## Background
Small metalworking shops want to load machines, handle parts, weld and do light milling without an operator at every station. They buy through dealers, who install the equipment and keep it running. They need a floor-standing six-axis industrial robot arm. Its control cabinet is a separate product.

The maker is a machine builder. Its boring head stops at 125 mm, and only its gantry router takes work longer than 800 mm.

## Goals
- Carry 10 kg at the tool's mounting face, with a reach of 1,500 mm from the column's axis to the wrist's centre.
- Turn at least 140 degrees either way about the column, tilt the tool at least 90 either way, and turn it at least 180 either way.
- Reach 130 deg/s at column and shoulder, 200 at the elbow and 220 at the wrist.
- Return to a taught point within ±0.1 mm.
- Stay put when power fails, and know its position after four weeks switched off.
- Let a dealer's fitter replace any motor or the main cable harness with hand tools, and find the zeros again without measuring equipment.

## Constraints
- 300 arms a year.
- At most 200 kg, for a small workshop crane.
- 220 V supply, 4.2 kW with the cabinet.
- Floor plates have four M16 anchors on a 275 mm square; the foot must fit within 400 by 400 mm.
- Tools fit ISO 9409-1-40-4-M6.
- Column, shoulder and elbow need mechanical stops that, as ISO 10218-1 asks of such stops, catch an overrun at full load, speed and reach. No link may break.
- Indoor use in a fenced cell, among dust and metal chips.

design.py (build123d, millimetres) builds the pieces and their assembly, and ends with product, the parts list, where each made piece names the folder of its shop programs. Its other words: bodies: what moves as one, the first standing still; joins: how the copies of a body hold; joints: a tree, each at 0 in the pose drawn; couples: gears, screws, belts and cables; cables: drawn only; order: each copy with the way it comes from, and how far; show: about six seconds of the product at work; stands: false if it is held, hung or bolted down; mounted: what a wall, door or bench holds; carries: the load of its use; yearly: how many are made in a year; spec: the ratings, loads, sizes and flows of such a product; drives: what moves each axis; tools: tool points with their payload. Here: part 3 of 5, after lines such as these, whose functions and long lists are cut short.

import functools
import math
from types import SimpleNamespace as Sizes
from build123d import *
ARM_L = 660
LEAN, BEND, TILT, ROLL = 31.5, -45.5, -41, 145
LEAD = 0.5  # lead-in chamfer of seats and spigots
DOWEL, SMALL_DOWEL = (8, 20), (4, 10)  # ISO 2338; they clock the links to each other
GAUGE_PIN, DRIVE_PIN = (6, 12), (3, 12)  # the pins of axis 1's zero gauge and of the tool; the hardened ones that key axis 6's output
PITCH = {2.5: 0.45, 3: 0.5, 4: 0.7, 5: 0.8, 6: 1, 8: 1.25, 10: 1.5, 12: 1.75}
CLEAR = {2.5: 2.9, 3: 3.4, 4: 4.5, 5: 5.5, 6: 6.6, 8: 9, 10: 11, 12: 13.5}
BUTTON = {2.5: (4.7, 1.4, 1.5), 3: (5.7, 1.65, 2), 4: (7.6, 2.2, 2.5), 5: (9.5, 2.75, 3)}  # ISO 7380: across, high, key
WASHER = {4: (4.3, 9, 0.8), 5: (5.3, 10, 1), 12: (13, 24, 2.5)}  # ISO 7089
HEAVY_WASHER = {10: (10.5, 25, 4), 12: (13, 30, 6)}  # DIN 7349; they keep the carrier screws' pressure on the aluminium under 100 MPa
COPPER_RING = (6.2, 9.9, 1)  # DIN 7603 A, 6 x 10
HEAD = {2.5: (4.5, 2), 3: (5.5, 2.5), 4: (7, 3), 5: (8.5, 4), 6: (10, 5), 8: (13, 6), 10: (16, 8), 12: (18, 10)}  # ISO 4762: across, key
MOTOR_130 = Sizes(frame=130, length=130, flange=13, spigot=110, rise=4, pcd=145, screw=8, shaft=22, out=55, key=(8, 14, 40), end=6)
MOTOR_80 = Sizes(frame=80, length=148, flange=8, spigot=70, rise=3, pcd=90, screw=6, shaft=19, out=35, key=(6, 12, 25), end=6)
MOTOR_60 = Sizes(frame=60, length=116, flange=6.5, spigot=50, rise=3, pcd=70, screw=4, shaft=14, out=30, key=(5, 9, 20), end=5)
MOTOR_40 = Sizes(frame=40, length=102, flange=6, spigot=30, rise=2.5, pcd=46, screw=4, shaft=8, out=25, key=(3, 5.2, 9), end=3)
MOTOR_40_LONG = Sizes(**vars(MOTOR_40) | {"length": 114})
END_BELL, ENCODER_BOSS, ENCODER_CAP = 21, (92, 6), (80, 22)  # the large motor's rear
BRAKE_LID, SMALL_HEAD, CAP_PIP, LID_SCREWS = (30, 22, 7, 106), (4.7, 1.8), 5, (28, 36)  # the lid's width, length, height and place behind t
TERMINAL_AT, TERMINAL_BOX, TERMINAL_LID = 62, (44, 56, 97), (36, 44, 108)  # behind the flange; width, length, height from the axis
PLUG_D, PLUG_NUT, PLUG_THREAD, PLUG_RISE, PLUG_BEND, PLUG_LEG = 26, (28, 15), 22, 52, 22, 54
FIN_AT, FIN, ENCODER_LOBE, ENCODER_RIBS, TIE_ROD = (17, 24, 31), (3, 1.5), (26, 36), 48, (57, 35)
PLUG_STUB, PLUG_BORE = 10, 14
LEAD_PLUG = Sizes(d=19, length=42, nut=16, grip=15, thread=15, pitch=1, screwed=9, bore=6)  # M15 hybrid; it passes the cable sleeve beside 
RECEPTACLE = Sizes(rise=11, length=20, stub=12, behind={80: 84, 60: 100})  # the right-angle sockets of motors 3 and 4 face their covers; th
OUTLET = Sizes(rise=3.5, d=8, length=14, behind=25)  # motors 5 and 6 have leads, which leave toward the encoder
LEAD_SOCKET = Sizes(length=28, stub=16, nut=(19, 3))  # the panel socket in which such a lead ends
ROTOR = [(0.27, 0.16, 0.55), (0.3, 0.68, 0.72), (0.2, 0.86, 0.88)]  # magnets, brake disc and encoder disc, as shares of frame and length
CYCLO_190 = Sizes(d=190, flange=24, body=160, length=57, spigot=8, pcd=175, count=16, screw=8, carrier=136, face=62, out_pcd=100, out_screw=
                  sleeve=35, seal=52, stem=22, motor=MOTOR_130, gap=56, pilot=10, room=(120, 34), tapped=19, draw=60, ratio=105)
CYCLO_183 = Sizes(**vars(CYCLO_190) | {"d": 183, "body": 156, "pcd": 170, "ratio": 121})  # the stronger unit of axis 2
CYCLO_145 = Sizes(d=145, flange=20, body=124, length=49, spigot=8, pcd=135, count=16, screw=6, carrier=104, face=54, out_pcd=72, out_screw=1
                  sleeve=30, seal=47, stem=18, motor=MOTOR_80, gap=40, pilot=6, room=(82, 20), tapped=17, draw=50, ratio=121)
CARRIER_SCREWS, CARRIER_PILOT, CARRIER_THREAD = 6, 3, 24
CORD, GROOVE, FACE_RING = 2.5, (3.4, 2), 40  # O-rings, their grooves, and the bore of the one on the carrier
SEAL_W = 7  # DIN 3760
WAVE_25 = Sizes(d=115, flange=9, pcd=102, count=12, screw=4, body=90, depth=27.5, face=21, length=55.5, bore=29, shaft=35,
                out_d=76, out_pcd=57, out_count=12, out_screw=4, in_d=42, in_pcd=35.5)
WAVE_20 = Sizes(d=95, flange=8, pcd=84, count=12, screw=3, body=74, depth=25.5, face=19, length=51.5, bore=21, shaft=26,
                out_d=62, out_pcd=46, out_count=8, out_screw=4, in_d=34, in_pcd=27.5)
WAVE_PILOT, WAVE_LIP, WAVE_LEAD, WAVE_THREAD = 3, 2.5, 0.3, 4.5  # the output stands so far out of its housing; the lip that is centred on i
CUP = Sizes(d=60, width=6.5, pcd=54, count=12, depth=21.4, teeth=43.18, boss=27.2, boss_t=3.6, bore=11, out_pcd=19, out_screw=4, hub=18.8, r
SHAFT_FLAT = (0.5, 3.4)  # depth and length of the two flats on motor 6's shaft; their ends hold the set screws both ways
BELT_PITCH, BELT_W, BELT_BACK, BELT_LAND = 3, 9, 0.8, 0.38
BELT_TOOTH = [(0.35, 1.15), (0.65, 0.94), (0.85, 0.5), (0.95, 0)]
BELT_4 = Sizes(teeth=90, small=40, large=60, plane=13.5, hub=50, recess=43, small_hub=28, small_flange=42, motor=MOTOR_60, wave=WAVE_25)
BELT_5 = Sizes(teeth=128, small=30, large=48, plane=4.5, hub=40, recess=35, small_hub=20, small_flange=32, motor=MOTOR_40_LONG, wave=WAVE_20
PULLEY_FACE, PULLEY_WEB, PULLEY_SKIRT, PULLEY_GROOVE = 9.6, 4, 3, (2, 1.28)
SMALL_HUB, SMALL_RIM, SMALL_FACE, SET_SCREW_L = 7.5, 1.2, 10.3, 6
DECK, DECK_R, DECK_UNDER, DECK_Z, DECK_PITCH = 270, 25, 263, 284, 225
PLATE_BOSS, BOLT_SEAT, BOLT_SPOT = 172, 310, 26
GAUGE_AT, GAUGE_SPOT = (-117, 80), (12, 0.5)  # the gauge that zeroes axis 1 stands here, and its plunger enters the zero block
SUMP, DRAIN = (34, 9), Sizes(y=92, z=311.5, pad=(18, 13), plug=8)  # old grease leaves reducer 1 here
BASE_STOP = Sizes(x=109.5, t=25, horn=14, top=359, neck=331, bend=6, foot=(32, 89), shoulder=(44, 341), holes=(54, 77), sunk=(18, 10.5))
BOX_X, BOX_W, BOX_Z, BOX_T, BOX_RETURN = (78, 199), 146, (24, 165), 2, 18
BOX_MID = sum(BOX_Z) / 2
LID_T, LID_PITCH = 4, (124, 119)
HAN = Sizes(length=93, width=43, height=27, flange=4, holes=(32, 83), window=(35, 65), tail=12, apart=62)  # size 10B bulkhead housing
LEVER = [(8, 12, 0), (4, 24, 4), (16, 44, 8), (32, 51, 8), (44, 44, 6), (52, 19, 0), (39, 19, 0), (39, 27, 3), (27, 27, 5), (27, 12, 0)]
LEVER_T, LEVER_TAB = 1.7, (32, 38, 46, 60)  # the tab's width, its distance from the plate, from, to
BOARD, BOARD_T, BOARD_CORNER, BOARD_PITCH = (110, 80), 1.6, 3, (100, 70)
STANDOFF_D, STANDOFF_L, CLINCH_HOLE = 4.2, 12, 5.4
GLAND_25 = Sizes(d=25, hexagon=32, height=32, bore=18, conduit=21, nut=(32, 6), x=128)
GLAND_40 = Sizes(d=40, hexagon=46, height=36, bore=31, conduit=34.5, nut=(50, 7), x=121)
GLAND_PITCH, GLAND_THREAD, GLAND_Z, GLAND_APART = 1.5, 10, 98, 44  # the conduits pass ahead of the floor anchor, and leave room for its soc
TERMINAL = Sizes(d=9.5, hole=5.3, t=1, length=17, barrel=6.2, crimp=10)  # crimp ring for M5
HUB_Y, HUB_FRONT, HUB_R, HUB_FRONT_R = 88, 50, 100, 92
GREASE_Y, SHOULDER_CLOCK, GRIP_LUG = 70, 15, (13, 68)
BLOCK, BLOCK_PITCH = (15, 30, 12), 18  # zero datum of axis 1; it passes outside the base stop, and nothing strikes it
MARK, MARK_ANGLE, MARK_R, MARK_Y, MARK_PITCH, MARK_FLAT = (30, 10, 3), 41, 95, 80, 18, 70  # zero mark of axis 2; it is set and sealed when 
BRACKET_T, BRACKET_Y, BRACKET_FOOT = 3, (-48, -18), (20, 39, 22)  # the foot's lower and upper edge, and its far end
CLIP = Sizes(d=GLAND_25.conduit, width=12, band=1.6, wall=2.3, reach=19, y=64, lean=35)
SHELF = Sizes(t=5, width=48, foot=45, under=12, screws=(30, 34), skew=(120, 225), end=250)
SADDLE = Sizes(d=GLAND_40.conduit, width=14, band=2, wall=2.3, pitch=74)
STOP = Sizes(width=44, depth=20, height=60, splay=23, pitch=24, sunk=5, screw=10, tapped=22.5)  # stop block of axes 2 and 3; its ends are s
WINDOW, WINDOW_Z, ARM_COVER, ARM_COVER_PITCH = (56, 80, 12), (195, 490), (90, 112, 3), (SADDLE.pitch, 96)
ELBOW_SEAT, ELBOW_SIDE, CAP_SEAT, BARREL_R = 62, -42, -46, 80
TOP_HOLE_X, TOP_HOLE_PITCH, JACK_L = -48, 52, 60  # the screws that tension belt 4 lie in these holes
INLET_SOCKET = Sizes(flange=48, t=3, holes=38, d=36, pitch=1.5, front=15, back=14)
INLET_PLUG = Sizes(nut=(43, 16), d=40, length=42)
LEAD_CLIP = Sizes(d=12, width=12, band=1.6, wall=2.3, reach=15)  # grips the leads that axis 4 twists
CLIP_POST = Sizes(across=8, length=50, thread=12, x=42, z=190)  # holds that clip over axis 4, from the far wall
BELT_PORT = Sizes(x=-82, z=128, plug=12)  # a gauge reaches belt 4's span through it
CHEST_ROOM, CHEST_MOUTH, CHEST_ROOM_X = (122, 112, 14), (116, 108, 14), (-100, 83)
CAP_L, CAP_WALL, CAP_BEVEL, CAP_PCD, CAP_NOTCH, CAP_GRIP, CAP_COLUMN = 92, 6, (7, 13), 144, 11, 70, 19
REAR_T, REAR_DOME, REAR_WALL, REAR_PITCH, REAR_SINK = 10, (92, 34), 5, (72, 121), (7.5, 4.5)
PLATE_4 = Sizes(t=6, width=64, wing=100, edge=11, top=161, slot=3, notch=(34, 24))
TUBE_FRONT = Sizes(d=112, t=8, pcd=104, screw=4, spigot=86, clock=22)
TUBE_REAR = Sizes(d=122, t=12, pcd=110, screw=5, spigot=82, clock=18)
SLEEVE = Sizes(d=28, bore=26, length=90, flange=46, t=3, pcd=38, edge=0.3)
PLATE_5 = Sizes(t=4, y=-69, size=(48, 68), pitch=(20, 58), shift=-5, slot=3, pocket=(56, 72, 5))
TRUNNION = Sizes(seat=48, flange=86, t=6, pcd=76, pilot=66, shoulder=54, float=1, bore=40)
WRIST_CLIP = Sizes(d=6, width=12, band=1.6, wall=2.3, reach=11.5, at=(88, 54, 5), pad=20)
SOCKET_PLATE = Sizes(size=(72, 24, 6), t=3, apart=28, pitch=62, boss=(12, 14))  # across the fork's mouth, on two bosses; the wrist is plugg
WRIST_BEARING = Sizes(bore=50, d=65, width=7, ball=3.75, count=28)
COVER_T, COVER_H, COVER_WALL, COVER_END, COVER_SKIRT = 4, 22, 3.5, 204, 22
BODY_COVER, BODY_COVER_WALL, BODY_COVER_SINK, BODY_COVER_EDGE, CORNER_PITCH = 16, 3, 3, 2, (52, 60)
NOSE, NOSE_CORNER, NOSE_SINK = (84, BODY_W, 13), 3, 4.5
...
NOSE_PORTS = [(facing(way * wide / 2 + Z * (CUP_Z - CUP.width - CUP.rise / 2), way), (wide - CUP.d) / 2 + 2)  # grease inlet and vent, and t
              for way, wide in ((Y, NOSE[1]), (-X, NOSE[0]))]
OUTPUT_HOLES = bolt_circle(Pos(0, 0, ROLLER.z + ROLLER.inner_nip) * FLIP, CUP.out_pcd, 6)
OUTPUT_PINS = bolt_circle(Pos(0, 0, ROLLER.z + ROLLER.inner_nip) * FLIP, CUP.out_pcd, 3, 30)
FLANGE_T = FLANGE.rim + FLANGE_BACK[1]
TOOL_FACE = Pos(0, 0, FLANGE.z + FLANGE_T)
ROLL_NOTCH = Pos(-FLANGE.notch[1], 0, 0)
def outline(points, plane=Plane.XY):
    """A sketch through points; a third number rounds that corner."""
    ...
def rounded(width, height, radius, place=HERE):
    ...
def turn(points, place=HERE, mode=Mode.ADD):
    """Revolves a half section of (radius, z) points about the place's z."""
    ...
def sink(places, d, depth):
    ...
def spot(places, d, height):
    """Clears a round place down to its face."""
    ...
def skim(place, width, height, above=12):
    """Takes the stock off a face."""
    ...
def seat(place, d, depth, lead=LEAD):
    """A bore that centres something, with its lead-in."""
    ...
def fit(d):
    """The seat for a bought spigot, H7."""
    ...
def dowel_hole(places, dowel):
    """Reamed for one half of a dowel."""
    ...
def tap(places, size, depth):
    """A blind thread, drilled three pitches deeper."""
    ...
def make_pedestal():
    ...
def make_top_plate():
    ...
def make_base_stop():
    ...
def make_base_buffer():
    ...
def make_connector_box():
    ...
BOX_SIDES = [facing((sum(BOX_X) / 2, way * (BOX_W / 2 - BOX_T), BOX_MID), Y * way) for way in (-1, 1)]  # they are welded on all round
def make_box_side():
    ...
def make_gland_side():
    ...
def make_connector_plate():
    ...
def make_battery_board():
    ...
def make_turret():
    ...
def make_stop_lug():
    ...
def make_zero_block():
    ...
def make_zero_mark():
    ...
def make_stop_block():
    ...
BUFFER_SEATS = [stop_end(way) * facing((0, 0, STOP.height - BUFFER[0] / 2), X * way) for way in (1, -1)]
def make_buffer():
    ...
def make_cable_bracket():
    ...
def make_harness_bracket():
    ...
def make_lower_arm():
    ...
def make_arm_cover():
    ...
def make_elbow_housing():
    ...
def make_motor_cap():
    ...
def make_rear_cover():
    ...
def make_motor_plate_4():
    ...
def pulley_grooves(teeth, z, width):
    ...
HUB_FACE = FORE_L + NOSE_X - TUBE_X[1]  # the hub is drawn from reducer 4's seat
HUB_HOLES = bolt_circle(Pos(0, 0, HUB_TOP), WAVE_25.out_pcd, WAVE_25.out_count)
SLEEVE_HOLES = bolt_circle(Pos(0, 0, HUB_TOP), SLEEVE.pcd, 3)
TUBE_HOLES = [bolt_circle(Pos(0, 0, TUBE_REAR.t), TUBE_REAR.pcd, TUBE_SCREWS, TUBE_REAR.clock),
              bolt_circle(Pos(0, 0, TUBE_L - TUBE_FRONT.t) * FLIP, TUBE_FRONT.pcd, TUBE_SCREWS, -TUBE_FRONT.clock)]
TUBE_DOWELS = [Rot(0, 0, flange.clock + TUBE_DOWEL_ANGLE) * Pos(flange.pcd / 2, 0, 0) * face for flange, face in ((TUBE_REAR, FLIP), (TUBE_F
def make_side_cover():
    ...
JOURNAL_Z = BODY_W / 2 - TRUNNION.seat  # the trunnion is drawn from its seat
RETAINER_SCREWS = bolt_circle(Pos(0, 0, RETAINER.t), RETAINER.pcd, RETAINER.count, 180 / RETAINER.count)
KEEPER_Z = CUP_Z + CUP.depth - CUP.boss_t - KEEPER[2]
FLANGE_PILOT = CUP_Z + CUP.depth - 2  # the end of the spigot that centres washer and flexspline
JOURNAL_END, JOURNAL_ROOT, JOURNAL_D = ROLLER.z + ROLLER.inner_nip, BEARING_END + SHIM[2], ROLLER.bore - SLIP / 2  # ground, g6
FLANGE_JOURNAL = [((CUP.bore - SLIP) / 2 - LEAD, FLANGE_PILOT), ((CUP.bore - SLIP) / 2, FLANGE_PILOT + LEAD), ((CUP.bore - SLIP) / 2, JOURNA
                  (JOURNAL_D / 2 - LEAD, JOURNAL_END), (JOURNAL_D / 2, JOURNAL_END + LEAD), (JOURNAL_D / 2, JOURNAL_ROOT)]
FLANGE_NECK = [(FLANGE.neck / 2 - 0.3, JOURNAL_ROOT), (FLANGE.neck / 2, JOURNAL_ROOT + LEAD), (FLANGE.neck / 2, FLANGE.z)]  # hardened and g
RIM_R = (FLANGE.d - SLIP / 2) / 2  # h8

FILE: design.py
FLANGE_RIM = [(FLANGE_BACK[0] / 2, FLANGE.z), (FLANGE_BACK[0] / 2, FLANGE.z + FLANGE_BACK[1]), (RIM_R, FLANGE.z + FLANGE_BACK[1]),
              (RIM_R, FLANGE.z + FLANGE_T - LEAD), (RIM_R - LEAD, FLANGE.z + FLANGE_T)]
TOOL_HOLES = bolt_circle(TOOL_FACE, FLANGE.pcd, 4, 45)
TOOL_DOWEL = TOOL_FACE * Pos(FLANGE.pcd / 2, 0, 0)
TOOL_DRILL = FLANGE.thread + 1.5 * PITCH[6]


def make_tool_flange():
    with BuildPart() as part:
        turn([(0, FLANGE_PILOT), *FLANGE_JOURNAL, *FLANGE_NECK, *FLANGE_RIM, (0, FLANGE.z + FLANGE_T)])
        seat(TOOL_FACE, *FLANGE.recess)
        sink(TOOL_HOLES, 6, FLANGE.thread)
        sink(TOOL_HOLES, 6 - PITCH[6], TOOL_DRILL)
        dowel_hole([TOOL_DOWEL], GAUGE_PIN)
        sink([TOOL_FACE * ROLL_NOTCH], FLANGE.notch[0], FLANGE_T)
        tap(OUTPUT_HOLES, CUP.out_screw, 7.9)
        dowel_hole(OUTPUT_PINS, DRIVE_PIN)
    return part.part


# Bought parts: screws and small hardware


def hexagon(across, place, height, mode=Mode.ADD):
    with BuildSketch(Plane(place)) as sketch:
        RegularPolygon(across / 2, 6, major_radius=False)
    extrude(sketch.sketch, amount=height, mode=mode)


def shank(size, length):
    tip = size / 12
    return [(0, -length), (size / 2 - tip, -length), (size / 2, tip - length), (size / 2, 0)]


@functools.cache
def make_cap_screw(size, length):  # ISO 4762
    r, key = HEAD[size][0] / 2, HEAD[size][1]
    with BuildPart() as part:
        turn([*shank(size, length), (r, 0), (r, 0.9 * size), (r - 0.1 * size, size), (0, size)])
        hexagon(key, Pos(0, 0, size), -0.55 * size, Mode.SUBTRACT)
    return part.part


@functools.cache
def make_button_screw(size, length):  # ISO 7380
    across, high, key = BUTTON[size]
    with BuildPart() as part:
        turn([*shank(size, length), (across / 2, 0), (across / 2, 0.15 * high), (0.45 * across, 0.4 * high), (0.62 * key, high), (0, high)])
        hexagon(key, Pos(0, 0, high), -0.6 * high, Mode.SUBTRACT)
    return part.part


@functools.cache
def make_set_screw(size, length):  # ISO 4026
    with BuildPart() as part:
        turn([*shank(size, length), (0, 0)])
        hexagon(size / 2, HERE, -0.4 * length, Mode.SUBTRACT)
    return part.part


@functools.cache
def make_washer(bore, outside, t):
    with BuildPart() as part:
        Cylinder(outside / 2, t, align=UP)
        Hole(bore / 2)
    return part.part


@functools.cache
def make_copper_ring():
    with BuildPart() as part:
        Cylinder(COPPER_RING[1] / 2, COPPER_RING[2], align=UP)
        Hole(COPPER_RING[0] / 2)
    return part.part


@functools.cache
def make_nut(size, across, height):
    with BuildPart() as part:
        hexagon(across, HERE, height)
        Hole(size / 2)
    return part.part


@functools.cache
def make_dowel(d, length):  # ISO 2338
    with BuildPart() as part:
        Cylinder(d / 2, length, align=UP)
        chamfer(part.edges().filter_by(GeomType.CIRCLE), d / 10)
    return part.part


@functools.cache
def make_clinch_nut():
    with BuildPart() as part:
        turn([(2, -0.9), (CLINCH_HOLE / 2, -0.9), (CLINCH_HOLE / 2, 0), (3.95, 0), (3.95, 2), (2, 2)])
    return part.part


@functools.cache
def make_standoff():
    with BuildPart() as part:
        Cylinder(STANDOFF_D / 2, STANDOFF_L, align=UP)
        Hole(1.5)
    return part.part


@functools.cache
def make_o_ring(bore, cord=CORD):
    with BuildPart() as part:
        Torus((bore + cord) / 2, cord / 2)
    return part.part


@functools.cache
def make_lip_seal(shaft, outside, width=SEAL_W):  # DIN 3760 A, its air side on z = 0
    r, room = shaft / 2, (outside - shaft) / 2
    ring = [(0.93, 0), (1, 0.1), (1, 0.9), (0.93, 1), (0.76, 1), (0.72, 0.95), (0.72, 0.28)]
    lip = [(0.3, 0.28), (0.25, 0.42), (0.36, 0.6), (0.36, 0.88), (0.23, 0.95), (0, 0.72), (0.2, 0.28), (0.22, 0)]
    with BuildPart() as part:
        turn([(r + a * room, b * width) for a, b in ring] + [(r + a * width, b * width) for a, b in lip])
    return part.part


def make_gland(gland):
    r, bore, high = gland.hexagon / 2, gland.bore / 2, gland.height
    with BuildPart() as part:
        turn([(0, -GLAND_THREAD), (gland.d / 2 - LEAD, -GLAND_THREAD), (gland.d / 2, LEAD - GLAND_THREAD), (gland.d / 2, 0.3 * high),
              (r - 1, 0.3 * high), (r - 1, high, 2), (0, high)])
        hexagon(gland.hexagon, HERE, 0.2 * high)
        hexagon(gland.hexagon, Pos(0, 0, 0.35 * high), 0.35 * high)
        Hole(bore)
        sink([Pos(0, 0, high)], gland.conduit, high / 2)
    return part.part


def clip_middle(clip):
    return Pos(clip.reach, 0, clip.d / 2 + clip.wall + 0.5)


def make_cable_clip(clip):
    middle = clip_middle(clip).position
    with BuildPart() as part:
        with BuildSketch(Plane.XZ):
            with Locations((middle.X, middle.Z)):
                Circle(clip.d / 2 + clip.wall)
            with Locations((-clip.width / 2, 0)):
                Rectangle(clip.reach + clip.width / 2, clip.band, align=(Align.MIN, Align.MIN))
            with Locations((middle.X, middle.Z)):
                Circle(clip.d / 2, mode=Mode.SUBTRACT)
        extrude(amount=clip.width / 2, both=True)
        spot([HERE], CLEAR[5], clip.band)
    return part.part


def post_ends():
    return [FLIP, Pos(0, 0, CLIP_POST.length)]


def make_clip_post():
    with BuildPart() as part:
        hexagon(CLIP_POST.across, HERE, CLIP_POST.length)
        sink(post_ends(), 5, CLIP_POST.thread)
    return part.part


SADDLE_MID = Pos(0, 0, SADDLE.d / 2 + SADDLE.wall + 0.5)


@functools.cache
def make_saddle():
    with BuildPart() as part:
        with BuildSketch(Plane.XZ):
            with Locations((0, SADDLE_MID.position.Z)):
                Circle(SADDLE.d / 2 + SADDLE.wall)
            Rectangle(SADDLE.pitch + SADDLE.width, SADDLE.band, align=(Align.CENTER, Align.MIN))
            with Locations((0, SADDLE_MID.position.Z)):
                Circle(SADDLE.d / 2, mode=Mode.SUBTRACT)
        extrude(amount=SADDLE.width / 2, both=True)
        spot(pair(HERE, SADDLE.pitch), CLEAR[5], SADDLE.band)
    return part.part


def make_inlet_socket():
    socket, r = INLET_SOCKET, INLET_SOCKET.d / 2
    with BuildPart() as part:
        extrude(rounded(socket.flange, socket.flange, 5), amount=socket.t)
        turn([(0, -socket.back), (r - LEAD, -socket.back), (r, LEAD - socket.back), (r, socket.front - LEAD), (r - LEAD, socket.front), (0, socket.front)])
        spot(corners(HERE, socket.holes, socket.holes), CLEAR[3], socket.t)
    return part.part


def make_inlet_plug():
    """Drawn from the socket's front."""
    (nut, long), plug, low = INLET_PLUG.nut, INLET_PLUG, INLET_SOCKET.t + 2 - INLET_SOCKET.front
    with BuildPart() as part:
        turn([(0, low), (nut / 2, low), (nut / 2, low + long), (plug.d / 2, low + long), (plug.d / 2, low + plug.length, 2), (0, low + plug.length)])
        seat(Pos(0, 0, low) * FLIP, INLET_SOCKET.d, -low)
        sink([Pos(0, 0, low + plug.length)], GLAND_40.conduit, plug.length - long)
    return part.part


@functools.cache
def make_lead_plug():
    """Drawn from the socket's mouth: coupling nut, shell and cord grip."""
    plug, r = LEAD_PLUG, LEAD_PLUG.d / 2
    low, nut, end = (z - plug.screwed for z in (0, plug.nut, plug.length))
    with BuildPart() as part:
        turn([(0, low), (r, low), (r, nut), (r - 1, nut), (r - 1, end - 10), (plug.grip / 2, end - 9), (plug.grip / 2, end, 2), (0, end)])
        seat(Pos(0, 0, low) * FLIP, plug.thread, plug.screwed)
        sink([Pos(0, 0, end)], plug.bore, plug.length / 3)
    return part.part


def socket_stub(length):
    """The threaded front of a socket, back from its mouth."""
    r = LEAD_PLUG.thread / 2
    return [(0, 0), (r - LEAD, 0), (r, -LEAD), (r, -length)]


@functools.cache
def make_lead_socket():
    stub, r, end = LEAD_SOCKET.stub, LEAD_PLUG.d / 2, -LEAD_SOCKET.stub - LEAD_SOCKET.length
    with BuildPart() as part:
        turn([*socket_stub(stub), (r, -stub), (r, end + 10), (LEAD_PLUG.grip / 2, end + 9), (LEAD_PLUG.grip / 2, end, 2), (0, end)])
        spot([Pos(0, 0, end)], LEAD_PLUG.bore, LEAD_SOCKET.length / 2)
    return part.part


@functools.cache
def make_ring_terminal():
    with BuildPart() as part:
        with BuildSketch():
            Circle(TERMINAL.d / 2)
            Rectangle(TERMINAL.length - 1, TERMINAL.barrel / 2, align=(Align.MIN, Align.CENTER))
        extrude(amount=TERMINAL.t)
        Hole(TERMINAL.hole / 2)
        with Locations(TERMINAL_MOUTH):
            Cylinder(TERMINAL.barrel / 2, TERMINAL.crimp, align=DOWN)
        sink([TERMINAL_MOUTH], TERMINAL.barrel - 2 * TERMINAL.t, TERMINAL.crimp)
    return part.part


@functools.cache
def make_connector():
    """A bulkhead housing with its insert and two locking levers."""
    wide, away, start, end = LEVER_TAB
    hood = HAN.length - 20
    with BuildPart() as part:
        extrude(rounded(HAN.width, HAN.length, 4), amount=HAN.flange)
        extrude(rounded(HAN.width, hood, 4), amount=HAN.height)
        extrude(rounded(HAN.width - 6, hood - 6, 2, Pos(0, 0, HAN.height)), amount=-12, mode=Mode.SUBTRACT)
        extrude(rounded(HAN.window[0] - 1, HAN.window[1] - 4, 3, Pos(0, 0, -HAN.tail)), amount=HAN.tail + HAN.height - 3)
        with Locations((0, 0, HAN.height - 3)):
            with GridLocations(7, 7, 4, 8):  # contacts
                Cylinder(1.5, 6, align=DOWN, mode=Mode.SUBTRACT)
        spot(corners(HERE, *HAN.holes), CLEAR[4], HAN.flange)
        for turned in (HERE, Rot(0, 0, 180)):
            for x in (HAN.width / 2 - 0.2, -HAN.width / 2 - LEVER_T + 0.2):
                extrude(turned * outline([(y, z, r) for z, y, r in LEVER], Plane.YZ.offset(x)), amount=LEVER_T, dir=(turned * Pos(X)).position)
            with Locations(turned * Pos(0, start, away)):
                Box(HAN.width, 3, LEVER_T, align=(Align.CENTER, Align.MIN, Align.MAX))
                Box(wide, end - start, LEVER_T, align=(Align.CENTER, Align.MIN, Align.MAX))
    return part.part


# Servo motors; the flange's face is z = 0 and the shaft points along z


def end_thread(motor):
    return 2 * motor.end + 4


def rotor(motor, gap, mode):
    """Shaft, magnets, brake disc and encoder disc; with a gap, the room they turn in."""
    with Locations((0, 0, motor.out)):
        Cylinder(motor.shaft / 2 + gap / 10, motor.out + ROTOR[-1][2] * motor.length, align=DOWN, mode=mode)
    for radius, start, end in ROTOR:
        with Locations((0, 0, gap - start * motor.length)):
            Cylinder(radius * motor.frame + gap, (end - start) * motor.length + 2 * gap, align=DOWN, mode=mode)


def motor_section(motor, z, inset=0):
    """The square body, its corners cut away for the flange screws."""
    reach = motor.pcd / math.sqrt(8) - HEAD[motor.screw][0] / 2 - motor.frame / 50
    with BuildSketch(Plane.XY.offset(z)) as sketch:
        Rectangle(motor.frame - 2 * inset, motor.frame - 2 * inset)
        with GridLocations(2 * reach + motor.frame, 2 * reach + motor.frame, 2, 2):
            RectangleRounded(motor.frame, motor.frame, HEAD[motor.screw][0] * 0.7, mode=Mode.SUBTRACT)
    return sketch.sketch


def motor_flange(motor):
    extrude(rounded(motor.frame, motor.frame, motor.frame / 12), amount=-motor.flange)
    r = motor.spigot / 2
    turn([(0, 0), (r, 0), (r, motor.rise - LEAD), (r - LEAD, motor.rise), (0, motor.rise)])
    sink(motor_holes(HERE, motor), CLEAR[motor.screw], motor.flange)


@functools.cache
def make_large_motor_case():
    motor = MOTOR_130
    bell, boss, top = END_BELL - motor.length, -motor.length - ENCODER_BOSS[1], -motor.length - ENCODER_BOSS[1] - ENCODER_CAP[1]
    terminal = facing((motor.frame / 2 - 2, 0, -TERMINAL_AT), X, Y)
    with BuildPart() as part:
        extrude(motor_section(motor, -motor.flange), amount=bell + motor.flange)
        with PolarLocations(motor.frame / 2, 4):
            with Locations(*[(0, way * y, bell) for y in FIN_AT for way in (1, -1)]):
                Box(2 * FIN[1], FIN[0], -bell - motor.flange, align=UP, mode=Mode.SUBTRACT)
        extrude(motor_section(motor, bell, 0.6), amount=-END_BELL)
        chamfer(part.faces().sort_by(Axis.Z)[0].edges(), 2)
        motor_flange(motor)
        turn([(0, -motor.length), (ENCODER_BOSS[0] / 2 + 2, -motor.length), (ENCODER_BOSS[0] / 2, boss), (ENCODER_CAP[0] / 2, boss), (ENCODER_CAP[0] / 2, top, 2), (0, top)])
        with Locations((0, 0, top)):
            with PolarLocations(ENCODER_CAP[0] / 2, ENCODER_RIBS):
                Box(2, 2, ENCODER_CAP[1] - 6, align=UP, mode=Mode.SUBTRACT)
        extrude(rounded(*ENCODER_LOBE, 8, Pos(ENCODER_CAP[0] / 2 + 2, 0, top)), amount=-motor.length - top)
        for angle in range(0, 360, 90):  # heads of the tie rods
            head = Rot(0, 0, angle) * Pos(TIE_ROD[0], TIE_ROD[1], -motor.length) * FLIP
            turn([(0, -2), (4.25, -2), (4.25, 4, 0.8), (0, 4)], head)
            hexagon(4, head * Pos(0, 0, 4), -2.5, Mode.SUBTRACT)
        for (wide, long, high), taper in ((TERMINAL_BOX, 3), (TERMINAL_LID, 2)):
            extrude(rounded(wide + 2, long + 2, 6, terminal), amount=high - terminal.position.X, taper=taper)
        wide, long, high, at = BRAKE_LID
        extrude(rounded(wide, long, 3, facing((motor.frame / 2 - 2, 0, -at), X, Y)), amount=high + 2, taper=3)
        rear = Pos(0, 0, top) * FLIP
        heads = [*bolt_circle(Pos(0, 0, boss) * FLIP, (ENCODER_BOSS[0] + ENCODER_CAP[0]) / 2, 4, 45), *corners(PLUG_SEAT, *LID_SCREWS[::-1])]
        with Locations(*lift(heads, -1)):  # the screws of the encoder's cap and the terminal box
            Cylinder(SMALL_HEAD[0] / 2, SMALL_HEAD[1] + 1, align=UP)
        sink([rear], CAP_PIP, 1)
        sink(pair(rear * Pos(ENCODER_CAP[0] / 2 + 6, 0, 0) * Rot(0, 0, 90), ENCODER_LOBE[1] / 2), SMALL_HEAD[0] + 1, 3)
        sink([PLUG_SEAT], PLUG_THREAD, PLUG_STUB + 3)
        rotor(motor, 0.5, Mode.SUBTRACT)
    return part.part


def make_small_motor_case(motor):
    stator, brake = ROTOR[0][2] * motor.length + 8, ROTOR[1][2] * motor.length + 8
    with BuildPart() as part:
        for inset, end in ((0.3, stator), (0, brake), (1, motor.length)):
            start = motor.flange if end == stator else stator if end == brake else brake
            extrude(motor_section(motor, -start, inset), amount=start - end)
        motor_flange(motor)
        socket = motor_socket(motor)
        d, size, stub = (LEAD_PLUG.d, RECEPTACLE, RECEPTACLE.stub) if motor.frame in RECEPTACLE.behind else (OUTLET.d, OUTLET, 0)
        with BuildSketch(Plane(socket * Pos(-size.rise / 2, 0, -stub))):
            SlotCenterToCenter(size.rise, d)
        extrude(amount=-size.length)
        if stub:
            turn([*socket_stub(stub), (0, -stub)], socket)
        rotor(motor, 0.5, Mode.SUBTRACT)
    return part.part


def motor_socket(motor):
    """The mouth of a small motor's socket or of its lead's outlet; it faces away from the shaft."""
    rise, behind = (RECEPTACLE.rise, RECEPTACLE.behind[motor.frame]) if motor.frame in RECEPTACLE.behind else (OUTLET.rise, OUTLET.behind)
    return Pos(motor.frame / 2 + rise, 0, -behind) * FLIP


def make_motor_shaft(motor):
    wide, top, long = motor.key
    with BuildPart() as part:
        rotor(motor, 0, Mode.ADD)
        chamfer(part.faces().sort_by(Axis.Z)[-1].edges(), LEAD)
        with BuildSketch(Plane(facing((top, 0, motor.out - 1 - long / 2), X))):  # DIN 6885 key
            SlotOverall(long, wide)
        extrude(amount=-wide)
        sink([Pos(0, 0, motor.out)], motor.end, end_thread(motor))
    return part.part


PLUG_SEAT = facing((TERMINAL_LID[2], 0, -TERMINAL_AT), X)  # its x runs toward the flange
PLUG_MOUTH = facing((PLUG_LEG, 0, PLUG_RISE), X)


@functools.cache
def make_motor_plug():
    with BuildPart() as part:
        with BuildLine(Plane.XZ) as path:
            FilletPolyline((0, 0), (0, PLUG_RISE), (PLUG_LEG, PLUG_RISE), radius=PLUG_BEND)
        with BuildSketch():
            Circle(PLUG_D / 2)
        sweep(path=path.line)
        r = PLUG_THREAD / 2
        turn([(0, -PLUG_STUB), (r - LEAD, -PLUG_STUB), (r, LEAD - PLUG_STUB), (r, 0), (PLUG_NUT[0] / 2, 0), (PLUG_NUT[0] / 2, PLUG_NUT[1]), (0, PLUG_NUT[1])])
        sink([PLUG_MOUTH], PLUG_BORE, PLUG_LEG - PLUG_BEND)
    return part.part


def keyed_bore(motor, place, depth):
    """Takes a motor's shaft and key."""
    seat(place, motor.shaft, depth)
    with Locations(place):
        Box(motor.key[1] + 0.3, motor.key[0], depth, align=(Align.MIN, Align.CENTER, Align.MAX), mode=Mode.SUBTRACT)


# Cycloidal reducers


def race(unit, gap):
    """The carrier's outside, with the rows of its two angular-contact bearings."""
    r = unit.carrier / 2 + gap
    return [point for z in (2, unit.length - 14) for point in ((r, z - 4), (r + 4, z), (r, z + 4))]


def make_cycloidal_case(unit):
    r, body, bore = unit.d / 2, unit.body / 2, unit.carrier / 2 + 0.05
    low, high = (-unit.spigot + way * GROOVE[0] for way in (-1, 1))
    with BuildPart() as part:
        turn([(bore, -unit.spigot), *race(unit, 0.05), (bore, unit.length), (body - 1, unit.length), (body, unit.length - 1), (body, unit.flange),
              (r - 1, unit.flange), (r, unit.flange - 1), (r, LEAD), (r - LEAD, 0), (body, 0), (body, high / 2), (body - GROOVE[1], high / 2),
              (body - GROOVE[1], low / 2), (body, low / 2), (body, LEAD - unit.spigot), (body - LEAD, -unit.spigot)])
        spot(case_holes(HERE, unit), CLEAR[unit.screw], unit.flange)
    return part.part


def carrier_holes(unit):
    return bolt_circle(Pos(0, 0, unit.face), unit.out_pcd, CARRIER_SCREWS)


def shaft_end(unit):
    return unit.motor.out - unit.gap


def gear_end(unit):
    return shaft_end(unit) + unit.draw - end_thread(unit.motor) + 2


def make_cycloidal_carrier(unit):
    r, ring, step = unit.carrier / 2, FACE_RING / 2, shaft_end(unit) + 7
    with BuildPart() as part:
        turn([(r, 2 - unit.spigot), *race(unit, 0), (r, unit.face - LEAD), (r - LEAD, unit.face), (ring + GROOVE[0], unit.face), (ring + GROOVE[0], unit.face - GROOVE[1]),
              (ring, unit.face - GROOVE[1]), (ring, unit.face), (unit.stem / 2 + 0.5, unit.face), (unit.stem / 2 + 0.5, step), (unit.sleeve / 2 + 1, step), (unit.sleeve / 2 + 1, 2 - unit.spigot)])
        sink(carrier_holes(unit), unit.out_screw, CARRIER_THREAD)
        dowel_hole([carrier_dowel(HERE, unit)], DOWEL)
    return part.part


def make_input_gear(unit):
    start, step, end, r = unit.motor.rise + 1 - unit.gap, shaft_end(unit) + 5, gear_end(unit), unit.sleeve / 2
    with BuildPart() as part:
        turn([(0, start), (r, start), (r, step - 4), (r - 1.5, step), (unit.stem / 2, step), (unit.stem / 2, end - 1), (unit.stem / 2 - 1, end), (0, end)])
        keyed_bore(unit.motor, Pos(0, 0, start) * FLIP, shaft_end(unit) - start)
        Hole(CLEAR[unit.motor.end] / 2)
    return part.part


# Strain wave reducers


def make_wave_housing(wave):
    r, bore, top = wave.body / 2, wave.shaft / 2 + 0.45, wave.face - WAVE_PILOT
    with BuildPart() as part:
        turn([(bore, -wave.depth), (r - 0.8, -wave.depth), (r, 0.8 - wave.depth), (r, 0), (wave.d / 2, 0), (wave.d / 2, wave.flange), (r, wave.flange),
              (r, top - 0.8), (r - 0.8, top), (wave.out_d / 2 + 0.45, top), (wave.out_d / 2 + 0.45, 2), (bore, 2)])
        spot(case_holes(HERE, wave), CLEAR[wave.screw], wave.flange)
    return part.part


def wave_outputs(wave):
    return bolt_circle(Pos(0, 0, wave.face), wave.out_pcd, wave.out_count)


def wave_inputs(wave):
    return bolt_circle(Pos(0, 0, in_end(wave)) * FLIP, wave.in_pcd, 6)


def make_wave_output(wave):
    r, bore = wave.out_d / 2, wave.shaft / 2 + 0.45
    with BuildPart() as part:
        turn([(bore, 2.3), (r, 2.3), (r, wave.face - 0.2), (r - 0.2, wave.face), (bore + 2, wave.face), (bore + 2, wave.face - 1), (bore, wave.face - 1)])
        sink(wave_outputs(wave), wave.out_screw, 1.5 * wave.out_screw)
    return part.part


def make_wave_input(wave):
    low, bore = in_end(wave), wave.bore / 2
    with BuildPart() as part:
        turn([(bore, low), (wave.in_d / 2, low), (wave.in_d / 2, -wave.depth - 0.4), (wave.shaft / 2, -wave.depth - 0.4), (wave.shaft / 2, wave.face + 1), (bore, wave.face + 1)])
        sink(wave_inputs(wave), 3, WAVE_THREAD)
    return part.part


def make_circular_spline():
    with BuildPart() as part:
        Cylinder(CUP.d / 2, CUP.width, align=UP)
        chamfer(part.edges().filter_by(GeomType.CIRCLE), 0.3)
        Hole(CUP.teeth / 2 + 0.05)
        spot(bolt_circle(HERE, CUP.pcd, CUP.count), 3.5, CUP.width)
    return part.part


def make_flexspline():
    r, t, low, boss = CUP.teeth / 2 - 0.15, 0.5, -CUP.depth, CUP.boss / 2
    with BuildPart() as part:
        turn([(CUP.bore / 2, low), (boss, low), (boss, low + t / 2), (r - 4 * t, low + t / 2), (r - t / 2, low + 4 * t), (r - t / 2, -t), (r, 0), (r, CUP.width),
              (r - 1.5 * t, CUP.width), (r - 1.5 * t, low + 4.5 * t), (r - 4.5 * t, low + 1.5 * t), (boss, low + 1.5 * t), (boss, low + CUP.boss_t), (CUP.bore / 2, low + CUP.boss_t)])
        spot(bolt_circle(Pos(0, 0, low), CUP.out_pcd, 6), CLEAR[CUP.out_screw], CUP.boss_t)
        spot(bolt_circle(Pos(0, 0, low), CUP.out_pcd, 3, 30), fit(DRIVE_PIN[0]), CUP.boss_t)
    return part.part


def generator_screws(r):
    return [facing(way * r + Z * (CUP.width + CUP.rise / 2), way) for way in (X, -Y)]


def make_flatted_shaft():
    place = Pos(0, 0, CUP_Z - MOTOR_6_Z) * FLIP
    with BuildPart() as part:
        rotor(MOTOR_40, 0, Mode.ADD)
        chamfer(part.faces().sort_by(Axis.Z)[-1].edges(), LEAD)
        for flat in on(place, generator_screws(MOTOR_40.shaft / 2 - SHAFT_FLAT[0])):
            skim(facing(flat.position, Plane(flat).z_dir, Z), SHAFT_FLAT[1], MOTOR_40.shaft, 1)
    return part.part


def make_wave_generator():
    r, top = CUP.teeth / 2 - 1.1, CUP.width + CUP.rise
    with BuildPart() as part:
        turn([(0, 0), (r - LEAD, 0), (r, LEAD), (r, CUP.width), (r - 1.5, CUP.width), (r - 1.5, CUP.width - 2), (r - 4, CUP.width - 2), (r - 4, CUP.width),
              (CUP.hub / 2, CUP.width), (CUP.hub / 2, top), (0, top)])
        Hole(MOTOR_40.shaft / 2)
        sink(generator_screws(CUP.hub / 2), CUP.set, CUP.hub / 2)
    return part.part


# Bearings of the wrist


def make_roller_ring(outer):
    p, h, mid = ROLLER.pitch / 2, ROLLER.roller / math.sqrt(2), ROLLER.width / 2
    edge, face = (p + 0.25, ROLLER.d / 2) if outer else (p - 0.25, ROLLER.bore / 2)
    track = [(edge, mid + h), (p + h + 0.1 * outer, mid), (edge, mid - h)]
    with BuildPart() as part:
        turn([(edge, 0), (face, 0), (face, ROLLER.width), (edge, ROLLER.width), *track] if outer else
             [(edge, 0), (face, 0), (face, ROLLER.width), (edge, ROLLER.width), (edge, mid + h), (p, mid + h), (p + h, mid), (p, mid - h), (edge, mid - h)])
    return part.part


def make_ball_ring(outer):
    """A ring of the trunnion's bearing; the balls are drawn with the outer one."""
    b = WRIST_BEARING
    pitch, lip = (b.bore + b.d) / 4, 0.3 * b.ball
    face, edge = (b.d / 2, pitch + lip) if outer else (b.bore / 2, pitch - lip)
    with BuildPart() as part:
        turn([(face, 0, 0.3), (face, b.width, 0.3), (edge, b.width), (edge, 0)])
        with Locations((0, 0, b.width / 2)):
            if outer:
                with PolarLocations(pitch, b.count):
                    Sphere(b.ball / 2)
            else:
                Torus(pitch, b.ball / 2 + 0.05, mode=Mode.SUBTRACT)
    return part.part


# Belts and motor pulleys


def belt_point(belt, s, h):
    """The point s along the loop, clockwise from the top of the motor's pulley, and h outside the pitch line."""
    (apart, a, run), r1, r2 = belt_run(belt), pitch_r(belt.small), pitch_r(belt.large)
    wrap = r2 * (math.pi - 2 * a)
    if s < run:
        return (r1 + h) * math.sin(a) + s * math.cos(a), (r1 + h) * math.cos(a) - s * math.sin(a)
    if s < run + wrap:
        t = math.pi / 2 - a - (s - run) / r2
        return apart + (r2 + h) * math.cos(t), (r2 + h) * math.sin(t)
    s -= run + wrap
    if s < run:
        return apart + (r2 + h) * math.sin(a) - s * math.cos(a), -(r2 + h) * math.cos(a) - s * math.sin(a)
    t = a - math.pi / 2 - (s - run) / r1
    return (r1 + h) * math.cos(t), (r1 + h) * math.sin(t)


def make_belt(belt):
    (apart, _, run), tooth = belt_run(belt), [(-u, depth) for u, depth in BELT_TOOTH[::-1]] + BELT_TOOTH
    inside = [belt_point(belt, (k + 0.5) * BELT_PITCH + u, -BELT_LAND - depth) for k in range(belt.teeth) for u, depth in tooth]
    (x1, y1), (x2, y2) = belt_point(belt, 0, BELT_BACK), belt_point(belt, run, BELT_BACK)
    with BuildPart() as part:
        with BuildLine() as back:
            Line((x1, y1), (x2, y2))
            ThreePointArc((x2, y2), (apart + pitch_r(belt.large) + BELT_BACK, 0), (x2, -y2))
            Line((x2, -y2), (x1, -y1))
            ThreePointArc((x1, -y1), (-pitch_r(belt.small) - BELT_BACK, 0), (x1, y1))
        extrude(Pos(0, 0, -BELT_W / 2) * Face(back.wire(), [Wire.make_polygon(inside)]), amount=BELT_W, dir=Z)
    return part.part


SMALL_MID = SMALL_HUB + SMALL_RIM + SMALL_FACE / 2


def pulley_set_screw(belt):
    return facing((0, belt.motor.shaft / 2 + SET_SCREW_L, SMALL_HUB / 2), Y)


def make_motor_pulley(belt):
    r, hub, rim, low = pitch_r(belt.small) - BELT_LAND, belt.small_hub / 2, belt.small_flange / 2, SMALL_HUB + SMALL_RIM
    high = low + SMALL_FACE
    with BuildPart() as part:
        turn([(0, 0), (hub, 0), (hub, SMALL_HUB), (rim, SMALL_HUB), (rim, low), (r, low), (r, high), (rim, high), (rim, high + SMALL_RIM), (0, high + SMALL_RIM)])
        pulley_grooves(belt.small, SMALL_MID, SMALL_FACE)
        keyed_bore(belt.motor, FLIP, high + SMALL_RIM)
        sink([facing((0, hub + 1, SMALL_HUB / 2), Y)], 4, hub + 1)
    return part.part


# Where the drives and covers stand
CYCLO = {1: (TURRET * DRIVE_1, CYCLO_190), 2: (TURRET * DRIVE_2, CYCLO_183), 3: (ELBOW * DRIVE_3, CYCLO_145)}
CASE = {n: CYCLO[n][0] * Rot(0, 0, clock) for n, clock in ((1, 0), (2, SHOULDER_CLOCK), (3, CLOCK_3))}
CARRIER = {1: CYCLO[1][0], 2: ARM * facing((0, HUB_Y, 0), Y), 3: ARM * facing((0, ELBOW_SEAT, ARM_L), Y)}
WAVE = {4: ELBOW * DRIVE_4, 5: FORE * DRIVE_5}
NOSE_PLATE = HAND * DRIVE_6
CUP_SEAT = NOSE_PLATE * Pos(0, 0, CUP_Z) * FLIP
OUTPUT = NOSE_PLATE * Rot(0, 0, ROLL)
GENERATOR = CUP_SEAT * Rot(0, 0, -90)
MOTOR = {**{n: drive * Pos(0, 0, -unit.gap) for n, (drive, unit) in CYCLO.items()}, 4: ELBOW * MOTOR_4, 5: FORE * MOTOR_5, 6: NOSE_PLATE * Pos(0, 0, MOTOR_6_Z) * Rot(0, 0, 90)}
FRAME = {1: MOTOR_130, 2: MOTOR_130, 3: MOTOR_80, 4: MOTOR_60, 5: MOTOR_40_LONG, 6: MOTOR_40}
SEAL = {**{n: MOTOR[n] * Pos(0, 0, unit.pilot + 0.5) for n, (_, unit) in CYCLO.items()}, 6: MOTOR[6] * Pos(0, 0, MOTOR_6_PILOT + 0.5)}
TUBE = WAVE[4] * Pos(0, 0, HUB_FACE)
BOARD_SEAT = facing((BOX_X[0] + STANDOFF_L, 0, BOX_MID), X, Y)
CLIPS = on(TURRET, [*SHELF_CLIPS, CLIP_HOLE])
SADDLES = [TURRET * SHELF_SADDLE, *on(ARM, ARM_SADDLES)]
STOPS = [TURRET * STOP_2_SEAT, ELBOW * STOP_3_SEAT]
LEAD_SOCKETS = lift(on(FORE * SOCKET_SEAT, SOCKET_HOLES), LEAD_SOCKET.stub)
LEAD_PLUGS = {n: MOTOR[n] * motor_socket(FRAME[n]) for n in (3, 4)} | dict(zip((5, 6), LEAD_SOCKETS))
INLET_FRONT = ELBOW * INLET_FACE * Pos(0, 0, INLET_SOCKET.front)
BEARING_SEAT = FORE * TRUNNION_SEAT * Pos(0, 0, JOURNAL_Z - WRIST_BEARING.width)
ELBOW_LUG = ELBOW_EARTH * Pos(0, 0, CHEST_ROOM[0] / 2 - ELBOW_EARTH.position.Y) * FLIP
EARTHS = [BOX_EARTH, TURRET * TURRET_EARTH, ARM * ARM_EARTH, ELBOW * ELBOW_LUG, FORE * FORK_EARTH]
COVERS = [FORE * SIDES[0], FORE * SIDES[1]]


def belt_drive(belt, motor, reducer):
    """The places of a belt, of the motor's shaft and pulley, and of the reducer's pulley and input, each turned to mesh."""
    apart, a, run = belt_run(belt)
    hub = (motor.inverse() * reducer * Pos(0, 0, in_end(belt.wave)) * FLIP)
    plane = (hub * Pos(0, 0, belt.plane)).position
    loop = motor * Rot(0, 0, 0 if plane.X > 0 else 180) * Pos(0, 0, plane.Z)
    small = loop * Rot(0, 0, math.degrees(math.pi / 2 - a + BELT_PITCH / 2 / pitch_r(belt.small)))
    large = loop * Pos(apart, 0, 0) * Rot(0, 0, math.degrees(math.pi / 2 - a + (run - BELT_PITCH / 2) / pitch_r(belt.large)))
    large = large * (HERE if plane.Z > hub.position.Z else FLIP) * Pos(0, 0, -belt.plane)
    return Sizes(loop=loop, shaft=small * Pos(0, 0, -plane.Z), small=small * Pos(0, 0, -SMALL_MID), large=large, input=large * FLIP * Pos(0, 0, -in_end(belt.wave)))


BELTS = {4: belt_drive(BELT_4, MOTOR[4], WAVE[4]), 5: belt_drive(BELT_5, MOTOR[5], WAVE[5])}


def cap(size, length, body, places):
    return Sizes(code=f"ISO4762 M{size}x{length}", shape=lambda: make_cap_screw(size, length), travel=length + 2, body=body, places=places)


def button(size, length, body, places):
    return Sizes(code=f"ISO7380 M{size}x{length}", shape=lambda: make_button_screw(size, length), travel=length + 2, body=body, places=places)


def grub(size, length, body, places):
    return Sizes(code=f"ISO4026 M{size}x{length}", shape=lambda: make_set_screw(size, length), travel=length + 4, body=body, places=places)


def long_grub(size, length, body, places):
    """DIN 913 runs on to longer lengths than ISO 4026."""
    return Sizes(**vars(grub(size, length, body, places)) | {"code": f"long hexagon socket screw without head, flat point, DIN 913, {size} x {length}"},
                 more={"material": "steel", "grams": round(0.0048 * size ** 2 * length)})


def washer(size, body, places):
    return Sizes(code=f"ISO7089 M{size}", shape=lambda: make_washer(*WASHER[size]), travel=5, body=body, places=places)

def heavy_washer(size, body, places):
    bore, outside, t = HEAVY_WASHER[size]
    return Sizes(code=f"heavy washer DIN 7349, {bore} x {outside} x {t}", shape=lambda: make_washer(bore, outside, t), travel=12, body=body, places=places,
                 more={"material": "steel", "grams": round(0.0062 * (outside ** 2 - bore ** 2) * t)})


def copper_ring(body, places):
    return Sizes(code="copper sealing washer DIN 7603 A, 6 x 10 x 1", shape=make_copper_ring, travel=5, body=body, places=places,
                 more={"material": "copper", "finish": "copper", "grams": 0.4})


def flange_screws(n):
    return motor_holes(MOTOR[n] * Pos(0, 0, -FRAME[n].flange) * FLIP, FRAME[n])


def case_screws(n):
    return lift(case_holes(CASE[n], CYCLO[n][1]), CYCLO[n][1].flange)


def gear_tip(n):
    return [CYCLO[n][0] * Pos(0, 0, gear_end(CYCLO[n][1]))]


def cover_screws(cover):
    return lift(on(cover, COVER_FLAT_HOLES + COVER_SLOPE_HOLES), COVER_T)


DECK_SEATS = lift(DECK_HOLES, BOLT_SEAT - DECK_Z)
PLATE_4_SEATS = lift(on(ELBOW, LEDGE_TAPS), PLATE_4.t)
SADDLE_HOLES = [hole for saddle in SADDLES[1:] for hole in pair(saddle, SADDLE.pitch)]
COVER_SEATS = [hole for hole in lift(on(ARM, WINDOW_HOLES), ARM_COVER[2]) if all((hole.position - other.position).length > 1 for other in SADDLE_HOLES)]
PLATE_5_SEATS = lift(on(MOTOR[5], PLATE_5_SLOTS), PLATE_5.t)
FASTENERS = {
    "Deck washer": washer(12, "base", DECK_SEATS),
    "Deck screw": cap(12, 45, "base", lift(DECK_SEATS, WASHER[12][2])),
    "Carrier screw 1": cap(12, 40, "base", PLATE_HOLES),
    "Base stop screw": cap(10, 40, "base", lift(BASE_STOP_HOLES, -BASE_STOP.sunk[1])),
    "Drain plug": grub(DRAIN.plug, 8, "base", lift([DRAIN_FACE], -1)),
    "Box screw": cap(6, 16, "base", lift(RIB_HOLES, BOX_T)),
    "Box earth screw": cap(5, 10, "base", [BOX_EARTH * Pos(0, 0, -BOX_T) * FLIP]),
    "Board screw": button(3, 10, "base", corners(BOARD_SEAT * Pos(0, 0, BOARD_T), *BOARD_PITCH)),
    "Connector screw": button(4, 8, "base", lift(on(LID, HAN_HOLES), HAN.flange)),
    "Connector plate screw": button(4, 8, "base", lift(on(LID, LID_HOLES), LID_T)),
    "Case screw 1": cap(8, 40, "turret", case_screws(1)),
    "Case screw 2": cap(8, 40, "turret", case_screws(2)),
    "Motor screw 1": cap(8, 30, "turret", flange_screws(1)),
    "Motor screw 2": cap(8, 30, "turret", flange_screws(2)),
    "Stop lug screw": cap(8, 20, "turret", on(TURRET, LUG_HOLES)),
    "Zero block screw": cap(5, 20, "turret", lift(on(TURRET, BLOCK_HOLES), BLOCK[2])),
    "Zero mark screw": button(4, 8, "turret", lift(pair(TURRET * MARK_FACE, MARK_PITCH), MARK[2])),
    "Bracket screw": cap(5, 10, "turret", lift(on(TURRET, BRACKET_HOLES), BRACKET_T)),
    "Clip screw": button(5, 10, "turret", lift(CLIPS, CLIP.band)),
    "Harness bracket screw": cap(6, 16, "turret", lift(on(TURRET, SHELF_HOLES), SHELF.t)),
    "Turret saddle screw": button(5, 8, "turret", lift(pair(SADDLES[0], SADDLE.pitch), SADDLE.band)),
    "Stop screw 2": cap(STOP.screw, 80, "turret", lift(pair(STOPS[0], STOP.pitch), STOP.height)),
    "Turret earth screw": button(5, 8, "turret", lift([EARTHS[1]], TERMINAL.t)),
    "Turret grease plug": grub(6, 6, "turret", lift(on(TURRET, [SIDE_PAD_FACE, VENT_1, GREASE_2]), -1)),
    "Draw ring 1": copper_ring("rotor 1", gear_tip(1)),
    "Draw screw 1": cap(6, CYCLO_190.draw, "rotor 1", lift(gear_tip(1), COPPER_RING[2])),
    "Draw ring 2": copper_ring("rotor 2", gear_tip(2)),
    "Draw screw 2": cap(6, CYCLO_190.draw, "rotor 2", lift(gear_tip(2), COPPER_RING[2])),
    "Draw ring 3": copper_ring("rotor 3", gear_tip(3)),
    "Draw screw 3": cap(6, CYCLO_145.draw, "rotor 3", lift(gear_tip(3), COPPER_RING[2])),
    "Carrier washer 2": heavy_washer(12, "arm", on(ARM, ARM_HOLES[0])),
    "Carrier screw 2": cap(12, 40, "arm", lift(on(ARM, ARM_HOLES[0]), HEAVY_WASHER[12][2])),
    "Carrier washer 3": heavy_washer(10, "arm", on(ARM, ARM_HOLES[1])),
    "Carrier screw 3": cap(10, 40, "arm", lift(on(ARM, ARM_HOLES[1]), HEAVY_WASHER[10][2])),
    "Vent ring": copper_ring("arm", on(ARM, ARM_VENTS)),
    "Vent screw": cap(6, 8, "arm", lift(on(ARM, ARM_VENTS), COPPER_RING[2])),
    "Arm earth screw": button(5, 8, "arm", lift([EARTHS[2]], TERMINAL.t)),
    "Arm cover screw": button(5, 12, "arm", COVER_SEATS),
    "Arm saddle screw": button(5, 16, "arm", lift(SADDLE_HOLES, SADDLE.band)),
    "Case screw 3": cap(6, 35, "elbow", case_screws(3)),
    "Motor screw 3": cap(6, 20, "elbow", flange_screws(3)),
    "Motor cap screw": cap(5, 80, "elbow", lift(on(ELBOW * CAP, CAP_HOLES), CAP_GRIP)),
    "Elbow grease ring": copper_ring("elbow", [ELBOW * GREASE_3]),
    "Elbow grease plug": cap(6, 8, "elbow", lift([ELBOW * GREASE_3], COPPER_RING[2])),
    "Elbow earth screw": cap(5, 16, "elbow", [ELBOW * ELBOW_EARTH]),
    "Stop screw 3": cap(STOP.screw, 80, "elbow", lift(pair(STOPS[1], STOP.pitch), STOP.height)),
    "Inlet screw": cap(3, 10, "elbow", lift(on(ELBOW, INLET_HOLES), INLET_SOCKET.t)),
    "Lead clip screw": button(5, 10, "elbow", lift([ELBOW * POST_TOP], LEAD_CLIP.band)),
    "Clip post screw": cap(5, 16, "elbow", [ELBOW * POST_HOLE]),
    "Tension screw": long_grub(6, JACK_L, "elbow", lift(on(ELBOW, TOP_HOLES), JACK_L - JACK_WAY.length + JACK_HEEL)),
    "Belt port plug": grub(BELT_PORT.plug, 12, "elbow", lift([ELBOW * BELT_PORT_FACE], -0.5)),
    "Case screw 4": cap(4, 20, "elbow", lift(case_holes(WAVE[4], WAVE_25), WAVE_25.flange)),
    "Motor screw 4": cap(4, 12, "elbow", flange_screws(4)),
    "Plate washer 4": washer(5, "elbow", PLATE_4_SEATS),
    "Plate screw 4": cap(5, 16, "elbow", lift(PLATE_4_SEATS, WASHER[5][2])),
    "Rear cover screw": cap(4, 12, "elbow", lift(on(ELBOW * REAR, REAR_HOLES), REAR_T - REAR_SINK[1])),
    "Set screw 4": grub(4, SET_SCREW_L, "rotor 4", [BELTS[4].small * pulley_set_screw(BELT_4)]),
    "Pulley screw 4": cap(3, 8, "input 4", lift(bolt_circle(BELTS[4].large, WAVE_25.in_pcd, 6), PULLEY_WEB)),
    "Hub screw": cap(4, 16, "forearm", on(WAVE[4], HUB_HOLES)),
    "Sleeve screw": button(3, 10, "forearm", lift(on(WAVE[4], SLEEVE_HOLES), SLEEVE.t)),
    "Tube rear screw": cap(TUBE_REAR.screw, 25, "forearm", on(TUBE, TUBE_HOLES[0])),
    "Tube front screw": cap(TUBE_FRONT.screw, 16, "forearm", on(TUBE, TUBE_HOLES[1])),
    "Case screw 5": cap(3, 14, "forearm", case_holes(WAVE[5] * FLIP, WAVE_20)),
    "Trunnion screw": cap(4, 14, "forearm", lift(bolt_circle(FORE * TRUNNION_SEAT, TRUNNION.pcd, 6), TRUNNION.t)),
    "Motor screw 5": cap(4, 10, "forearm", flange_screws(5)),
    "Plate washer 5": washer(4, "forearm", PLATE_5_SEATS),
    "Plate screw 5": button(4, 10, "forearm", lift(PLATE_5_SEATS, WASHER[4][2])),
    "Wrist clip screw": button(5, 10, "forearm", lift([FORE * WRIST_CLIP_HOLE], WRIST_CLIP.band)),
    "Socket plate screw": cap(4, 10, "forearm", lift(on(FORE * SOCKET_SEAT, SOCKET_PLATE_HOLES), SOCKET_PLATE.t)),
    "Fork earth screw": button(5, 8, "forearm", lift([EARTHS[4]], TERMINAL.t)),
    "Side cover screw": button(4, 12, "forearm", cover_screws(COVERS[0]) + cover_screws(COVERS[1])),
    "Set screw 5": grub(4, SET_SCREW_L, "rotor 5", [BELTS[5].small * pulley_set_screw(BELT_5)]),
    "Pulley screw 5": cap(3, 8, "input 5", lift(bolt_circle(BELTS[5].large, WAVE_20.in_pcd, 6), PULLEY_WEB)),
    "Output screw 5": cap(4, 10, "hand", on(HAND, BODY_HOLES)),
    "Body cover screw": cap(3, 20, "hand", lift(on(HAND * BODY_REAR, CORNER_HOLES), BODY_COVER - BODY_COVER_SINK)),
    "Nose screw": cap(4, 16, "hand", lift(on(NOSE_PLATE, CORNER_HOLES), NOSE[2] - NOSE_SINK)),
    "Motor screw 6": cap(4, 12, "hand", flange_screws(6)),
    "Housing screw": cap(3, 16, "hand", lift(on(NOSE_PLATE, HOUSING_HOLES), HOUSING.t - HOUSING.notch[1])),
    "Spline screw": cap(3, 10, "hand", lift(on(NOSE_PLATE, CUP_HOLES), CUP.width)),
    "Retainer screw": button(2.5, 8, "hand", lift(on(NOSE_PLATE * Pos(0, 0, BEARING_END), RETAINER_SCREWS), -RETAINER.notch[1])),
    "Nose grease plug": grub(5, 5, "hand", lift([NOSE_PLATE * port for port, _ in NOSE_PORTS], -0.5)),
    "Set screw 6": grub(CUP.set, 5, "rotor 6", on(GENERATOR, generator_screws(MOTOR_40.shaft / 2 - SHAFT_FLAT[0] + 5))),
    "Output screw 6": cap(CUP.out_screw, 12, "flange", lift(on(OUTPUT, OUTPUT_HOLES), JOURNAL_END - KEEPER_Z)),
}


def fitted(name):
    return [place * FASTENERS[name].shape() for place in FASTENERS[name].places]


def spigot_ring(n):
    return CYCLO[n][0] * Pos(0, 0, -CYCLO[n][1].spigot / 2) * make_o_ring(CYCLO[n][1].body - 2 * GROOVE[1])


def face_ring(n):
    return CYCLO[n][0] * Pos(0, 0, CYCLO[n][1].face - GROOVE[1] + CORD / 2) * make_o_ring(FACE_RING)


SMALL_GLANDS, LARGE_GLAND = [place for place, _ in BOX_GLANDS[:2]], BOX_GLANDS[2][0]

if __name__ == "__main__":
    large_shaft = make_motor_shaft(MOTOR_130)
    arm_cover, side_cover, small_gland, stop_block, buffer = make_arm_cover(), make_side_cover(), make_gland(GLAND_25), make_stop_block(), make_buffer()
    assembly = Compound(children=[
        HERE * make_pedestal(),  # Pedestal-1
        HERE * make_top_plate(),  # Top plate-1
        *[place * make_dowel(*DOWEL) for place in lift([*DECK_DOWELS, PLATE_DOWEL, *on(ARM, ARM_DOWELS)], -DOWEL[1] / 2)],  # Dowel
        *[place * make_dowel(*SMALL_DOWEL) for place in lift(on(TUBE, TUBE_DOWELS), -SMALL_DOWEL[1] / 2)],  # Tube dowel
        TURRET * BLOCK_DOWEL * Pos(0, 0, -GAUGE_PIN[1] / 2) * make_dowel(*GAUGE_PIN),  # Block dowel-1
        HERE * make_base_stop(),  # Base stop-1
        *[place * make_base_buffer() for place in BASE_BUFFER_SEATS],  # Base buffer
        HERE * make_connector_box(),  # Connector box-1
        BOX_SIDES[0] * make_box_side(),  # Box side-1
        BOX_SIDES[1] * make_gland_side(),  # Gland side-1
        *[place * FLIP * make_clinch_nut() for place in lift(on(LID, LID_HOLES), -BOX_T)],  # Clinch nut
        *[place * make_standoff() for place in STANDOFF_HOLES],  # Standoff
        *[place * make_ring_terminal() for place in EARTHS],  # Earth terminal
        *[place * make_nut(5, 8, 4.7) for place in lift([EARTHS[0], EARTHS[3]], TERMINAL.t)],  # Nut
        BOARD_SEAT * make_battery_board(),  # Battery board-1
        LID * make_connector_plate(),  # Connector plate-1
        LID * HAN_PLACES[1] * make_connector(),  # Main axes connector-1
        LID * HAN_PLACES[0] * make_connector(),  # Upper axes connector-1
        *[place * small_gland for place in SMALL_GLANDS],  # Small gland
        *[place * FLIP * make_nut(GLAND_25.d, *GLAND_25.nut) for place in lift(SMALL_GLANDS, -BOX_T)],  # Small gland nut
        LARGE_GLAND * make_gland(GLAND_40),  # Large gland-1
        LARGE_GLAND * Pos(0, 0, -BOX_T) * FLIP * make_nut(GLAND_40.d, *GLAND_40.nut),  # Large gland nut-1
        TURRET * make_turret(),  # Turret-1
        TURRET * make_stop_lug(),  # Stop lug-1
        TURRET * Pos(*GAUGE_AT, -BLOCK[2]) * make_zero_block(),  # Zero block-1
        TURRET * MARK_FACE * make_zero_mark(),  # Zero mark-1
        TURRET * make_cable_bracket(),  # Cable bracket-1
        TURRET * make_harness_bracket(),  # Harness bracket-1
        *[place * make_cable_clip(CLIP) for place in CLIPS],  # Cable clip
        *[place * make_saddle() for place in SADDLES],  # Saddle
        *[place * stop_block for place in STOPS],  # Stop block
        *[place * flank * buffer for place in STOPS for flank in BUFFER_SEATS],  # Buffer
        CASE[1] * make_cycloidal_case(CYCLO_190),  # Large reducer case-1
        CARRIER[1] * make_cycloidal_carrier(CYCLO_190),  # Large reducer carrier-1
        CYCLO[1][0] * make_input_gear(CYCLO_190),  # Large input gear-1
        spigot_ring(1),  # Large spigot O-ring-1
        CASE[2] * make_cycloidal_case(CYCLO_183),  # Reducer 2 case-1
        CARRIER[2] * make_cycloidal_carrier(CYCLO_183),  # Reducer 2 carrier-1
        CYCLO[2][0] * make_input_gear(CYCLO_183),  # Input gear 2-1
        spigot_ring(2),  # Spigot O-ring 2-1
        *[face_ring(n) for n in (1, 2, 3)],  # Carrier O-ring
        *[SEAL[n] * make_lip_seal(CYCLO_190.sleeve, CYCLO_190.seal) for n in (1, 2)],  # Large lip seal
        *[MOTOR[n] * make_large_motor_case() for n in (1, 2)],  # Large motor case
        *[MOTOR[n] * large_shaft for n in (1, 2)],  # Large motor shaft
        *[MOTOR[n] * PLUG_SEAT * make_motor_plug() for n in (1, 2)],  # Motor plug
        ARM * make_lower_arm(),  # Lower arm-1
        *[ARM * window * arm_cover for window in WINDOWS],  # Arm cover
        ELBOW * make_elbow_housing(),  # Elbow housing-1
        ELBOW * CAP * make_motor_cap(),  # Motor cap-1
        ELBOW * REAR * make_rear_cover(),  # Rear cover-1
        ELBOW * INLET_FACE * make_inlet_socket(),  # Inlet socket-1
        INLET_FRONT * make_inlet_plug(),  # Inlet plug-1
        *[place * make_lead_plug() for place in LEAD_PLUGS.values()],  # Lead plug
        ELBOW * POST_FOOT * make_clip_post(),  # Clip post-1
        ELBOW * POST_TOP * make_cable_clip(LEAD_CLIP),  # Lead clip-1
        CASE[3] * make_cycloidal_case(CYCLO_145),  # Reducer 3 case-1
        CARRIER[3] * make_cycloidal_carrier(CYCLO_145),  # Reducer 3 carrier-1
        CYCLO[3][0] * make_input_gear(CYCLO_145),  # Input gear 3-1
        spigot_ring(3),  # Spigot O-ring 3-1
        SEAL[3] * make_lip_seal(CYCLO_145.sleeve, CYCLO_145.seal),  # Lip seal 3-1
        MOTOR[3] * make_small_motor_case(MOTOR_80),  # Motor 3 case-1
        MOTOR[3] * make_motor_shaft(MOTOR_80),  # Motor 3 shaft-1
        MOTOR[4] * make_motor_plate_4(),  # Motor plate 4-1
        MOTOR[4] * make_small_motor_case(MOTOR_60),  # Motor 4 case-1
        BELTS[4].shaft * make_motor_shaft(MOTOR_60),  # Motor 4 shaft-1
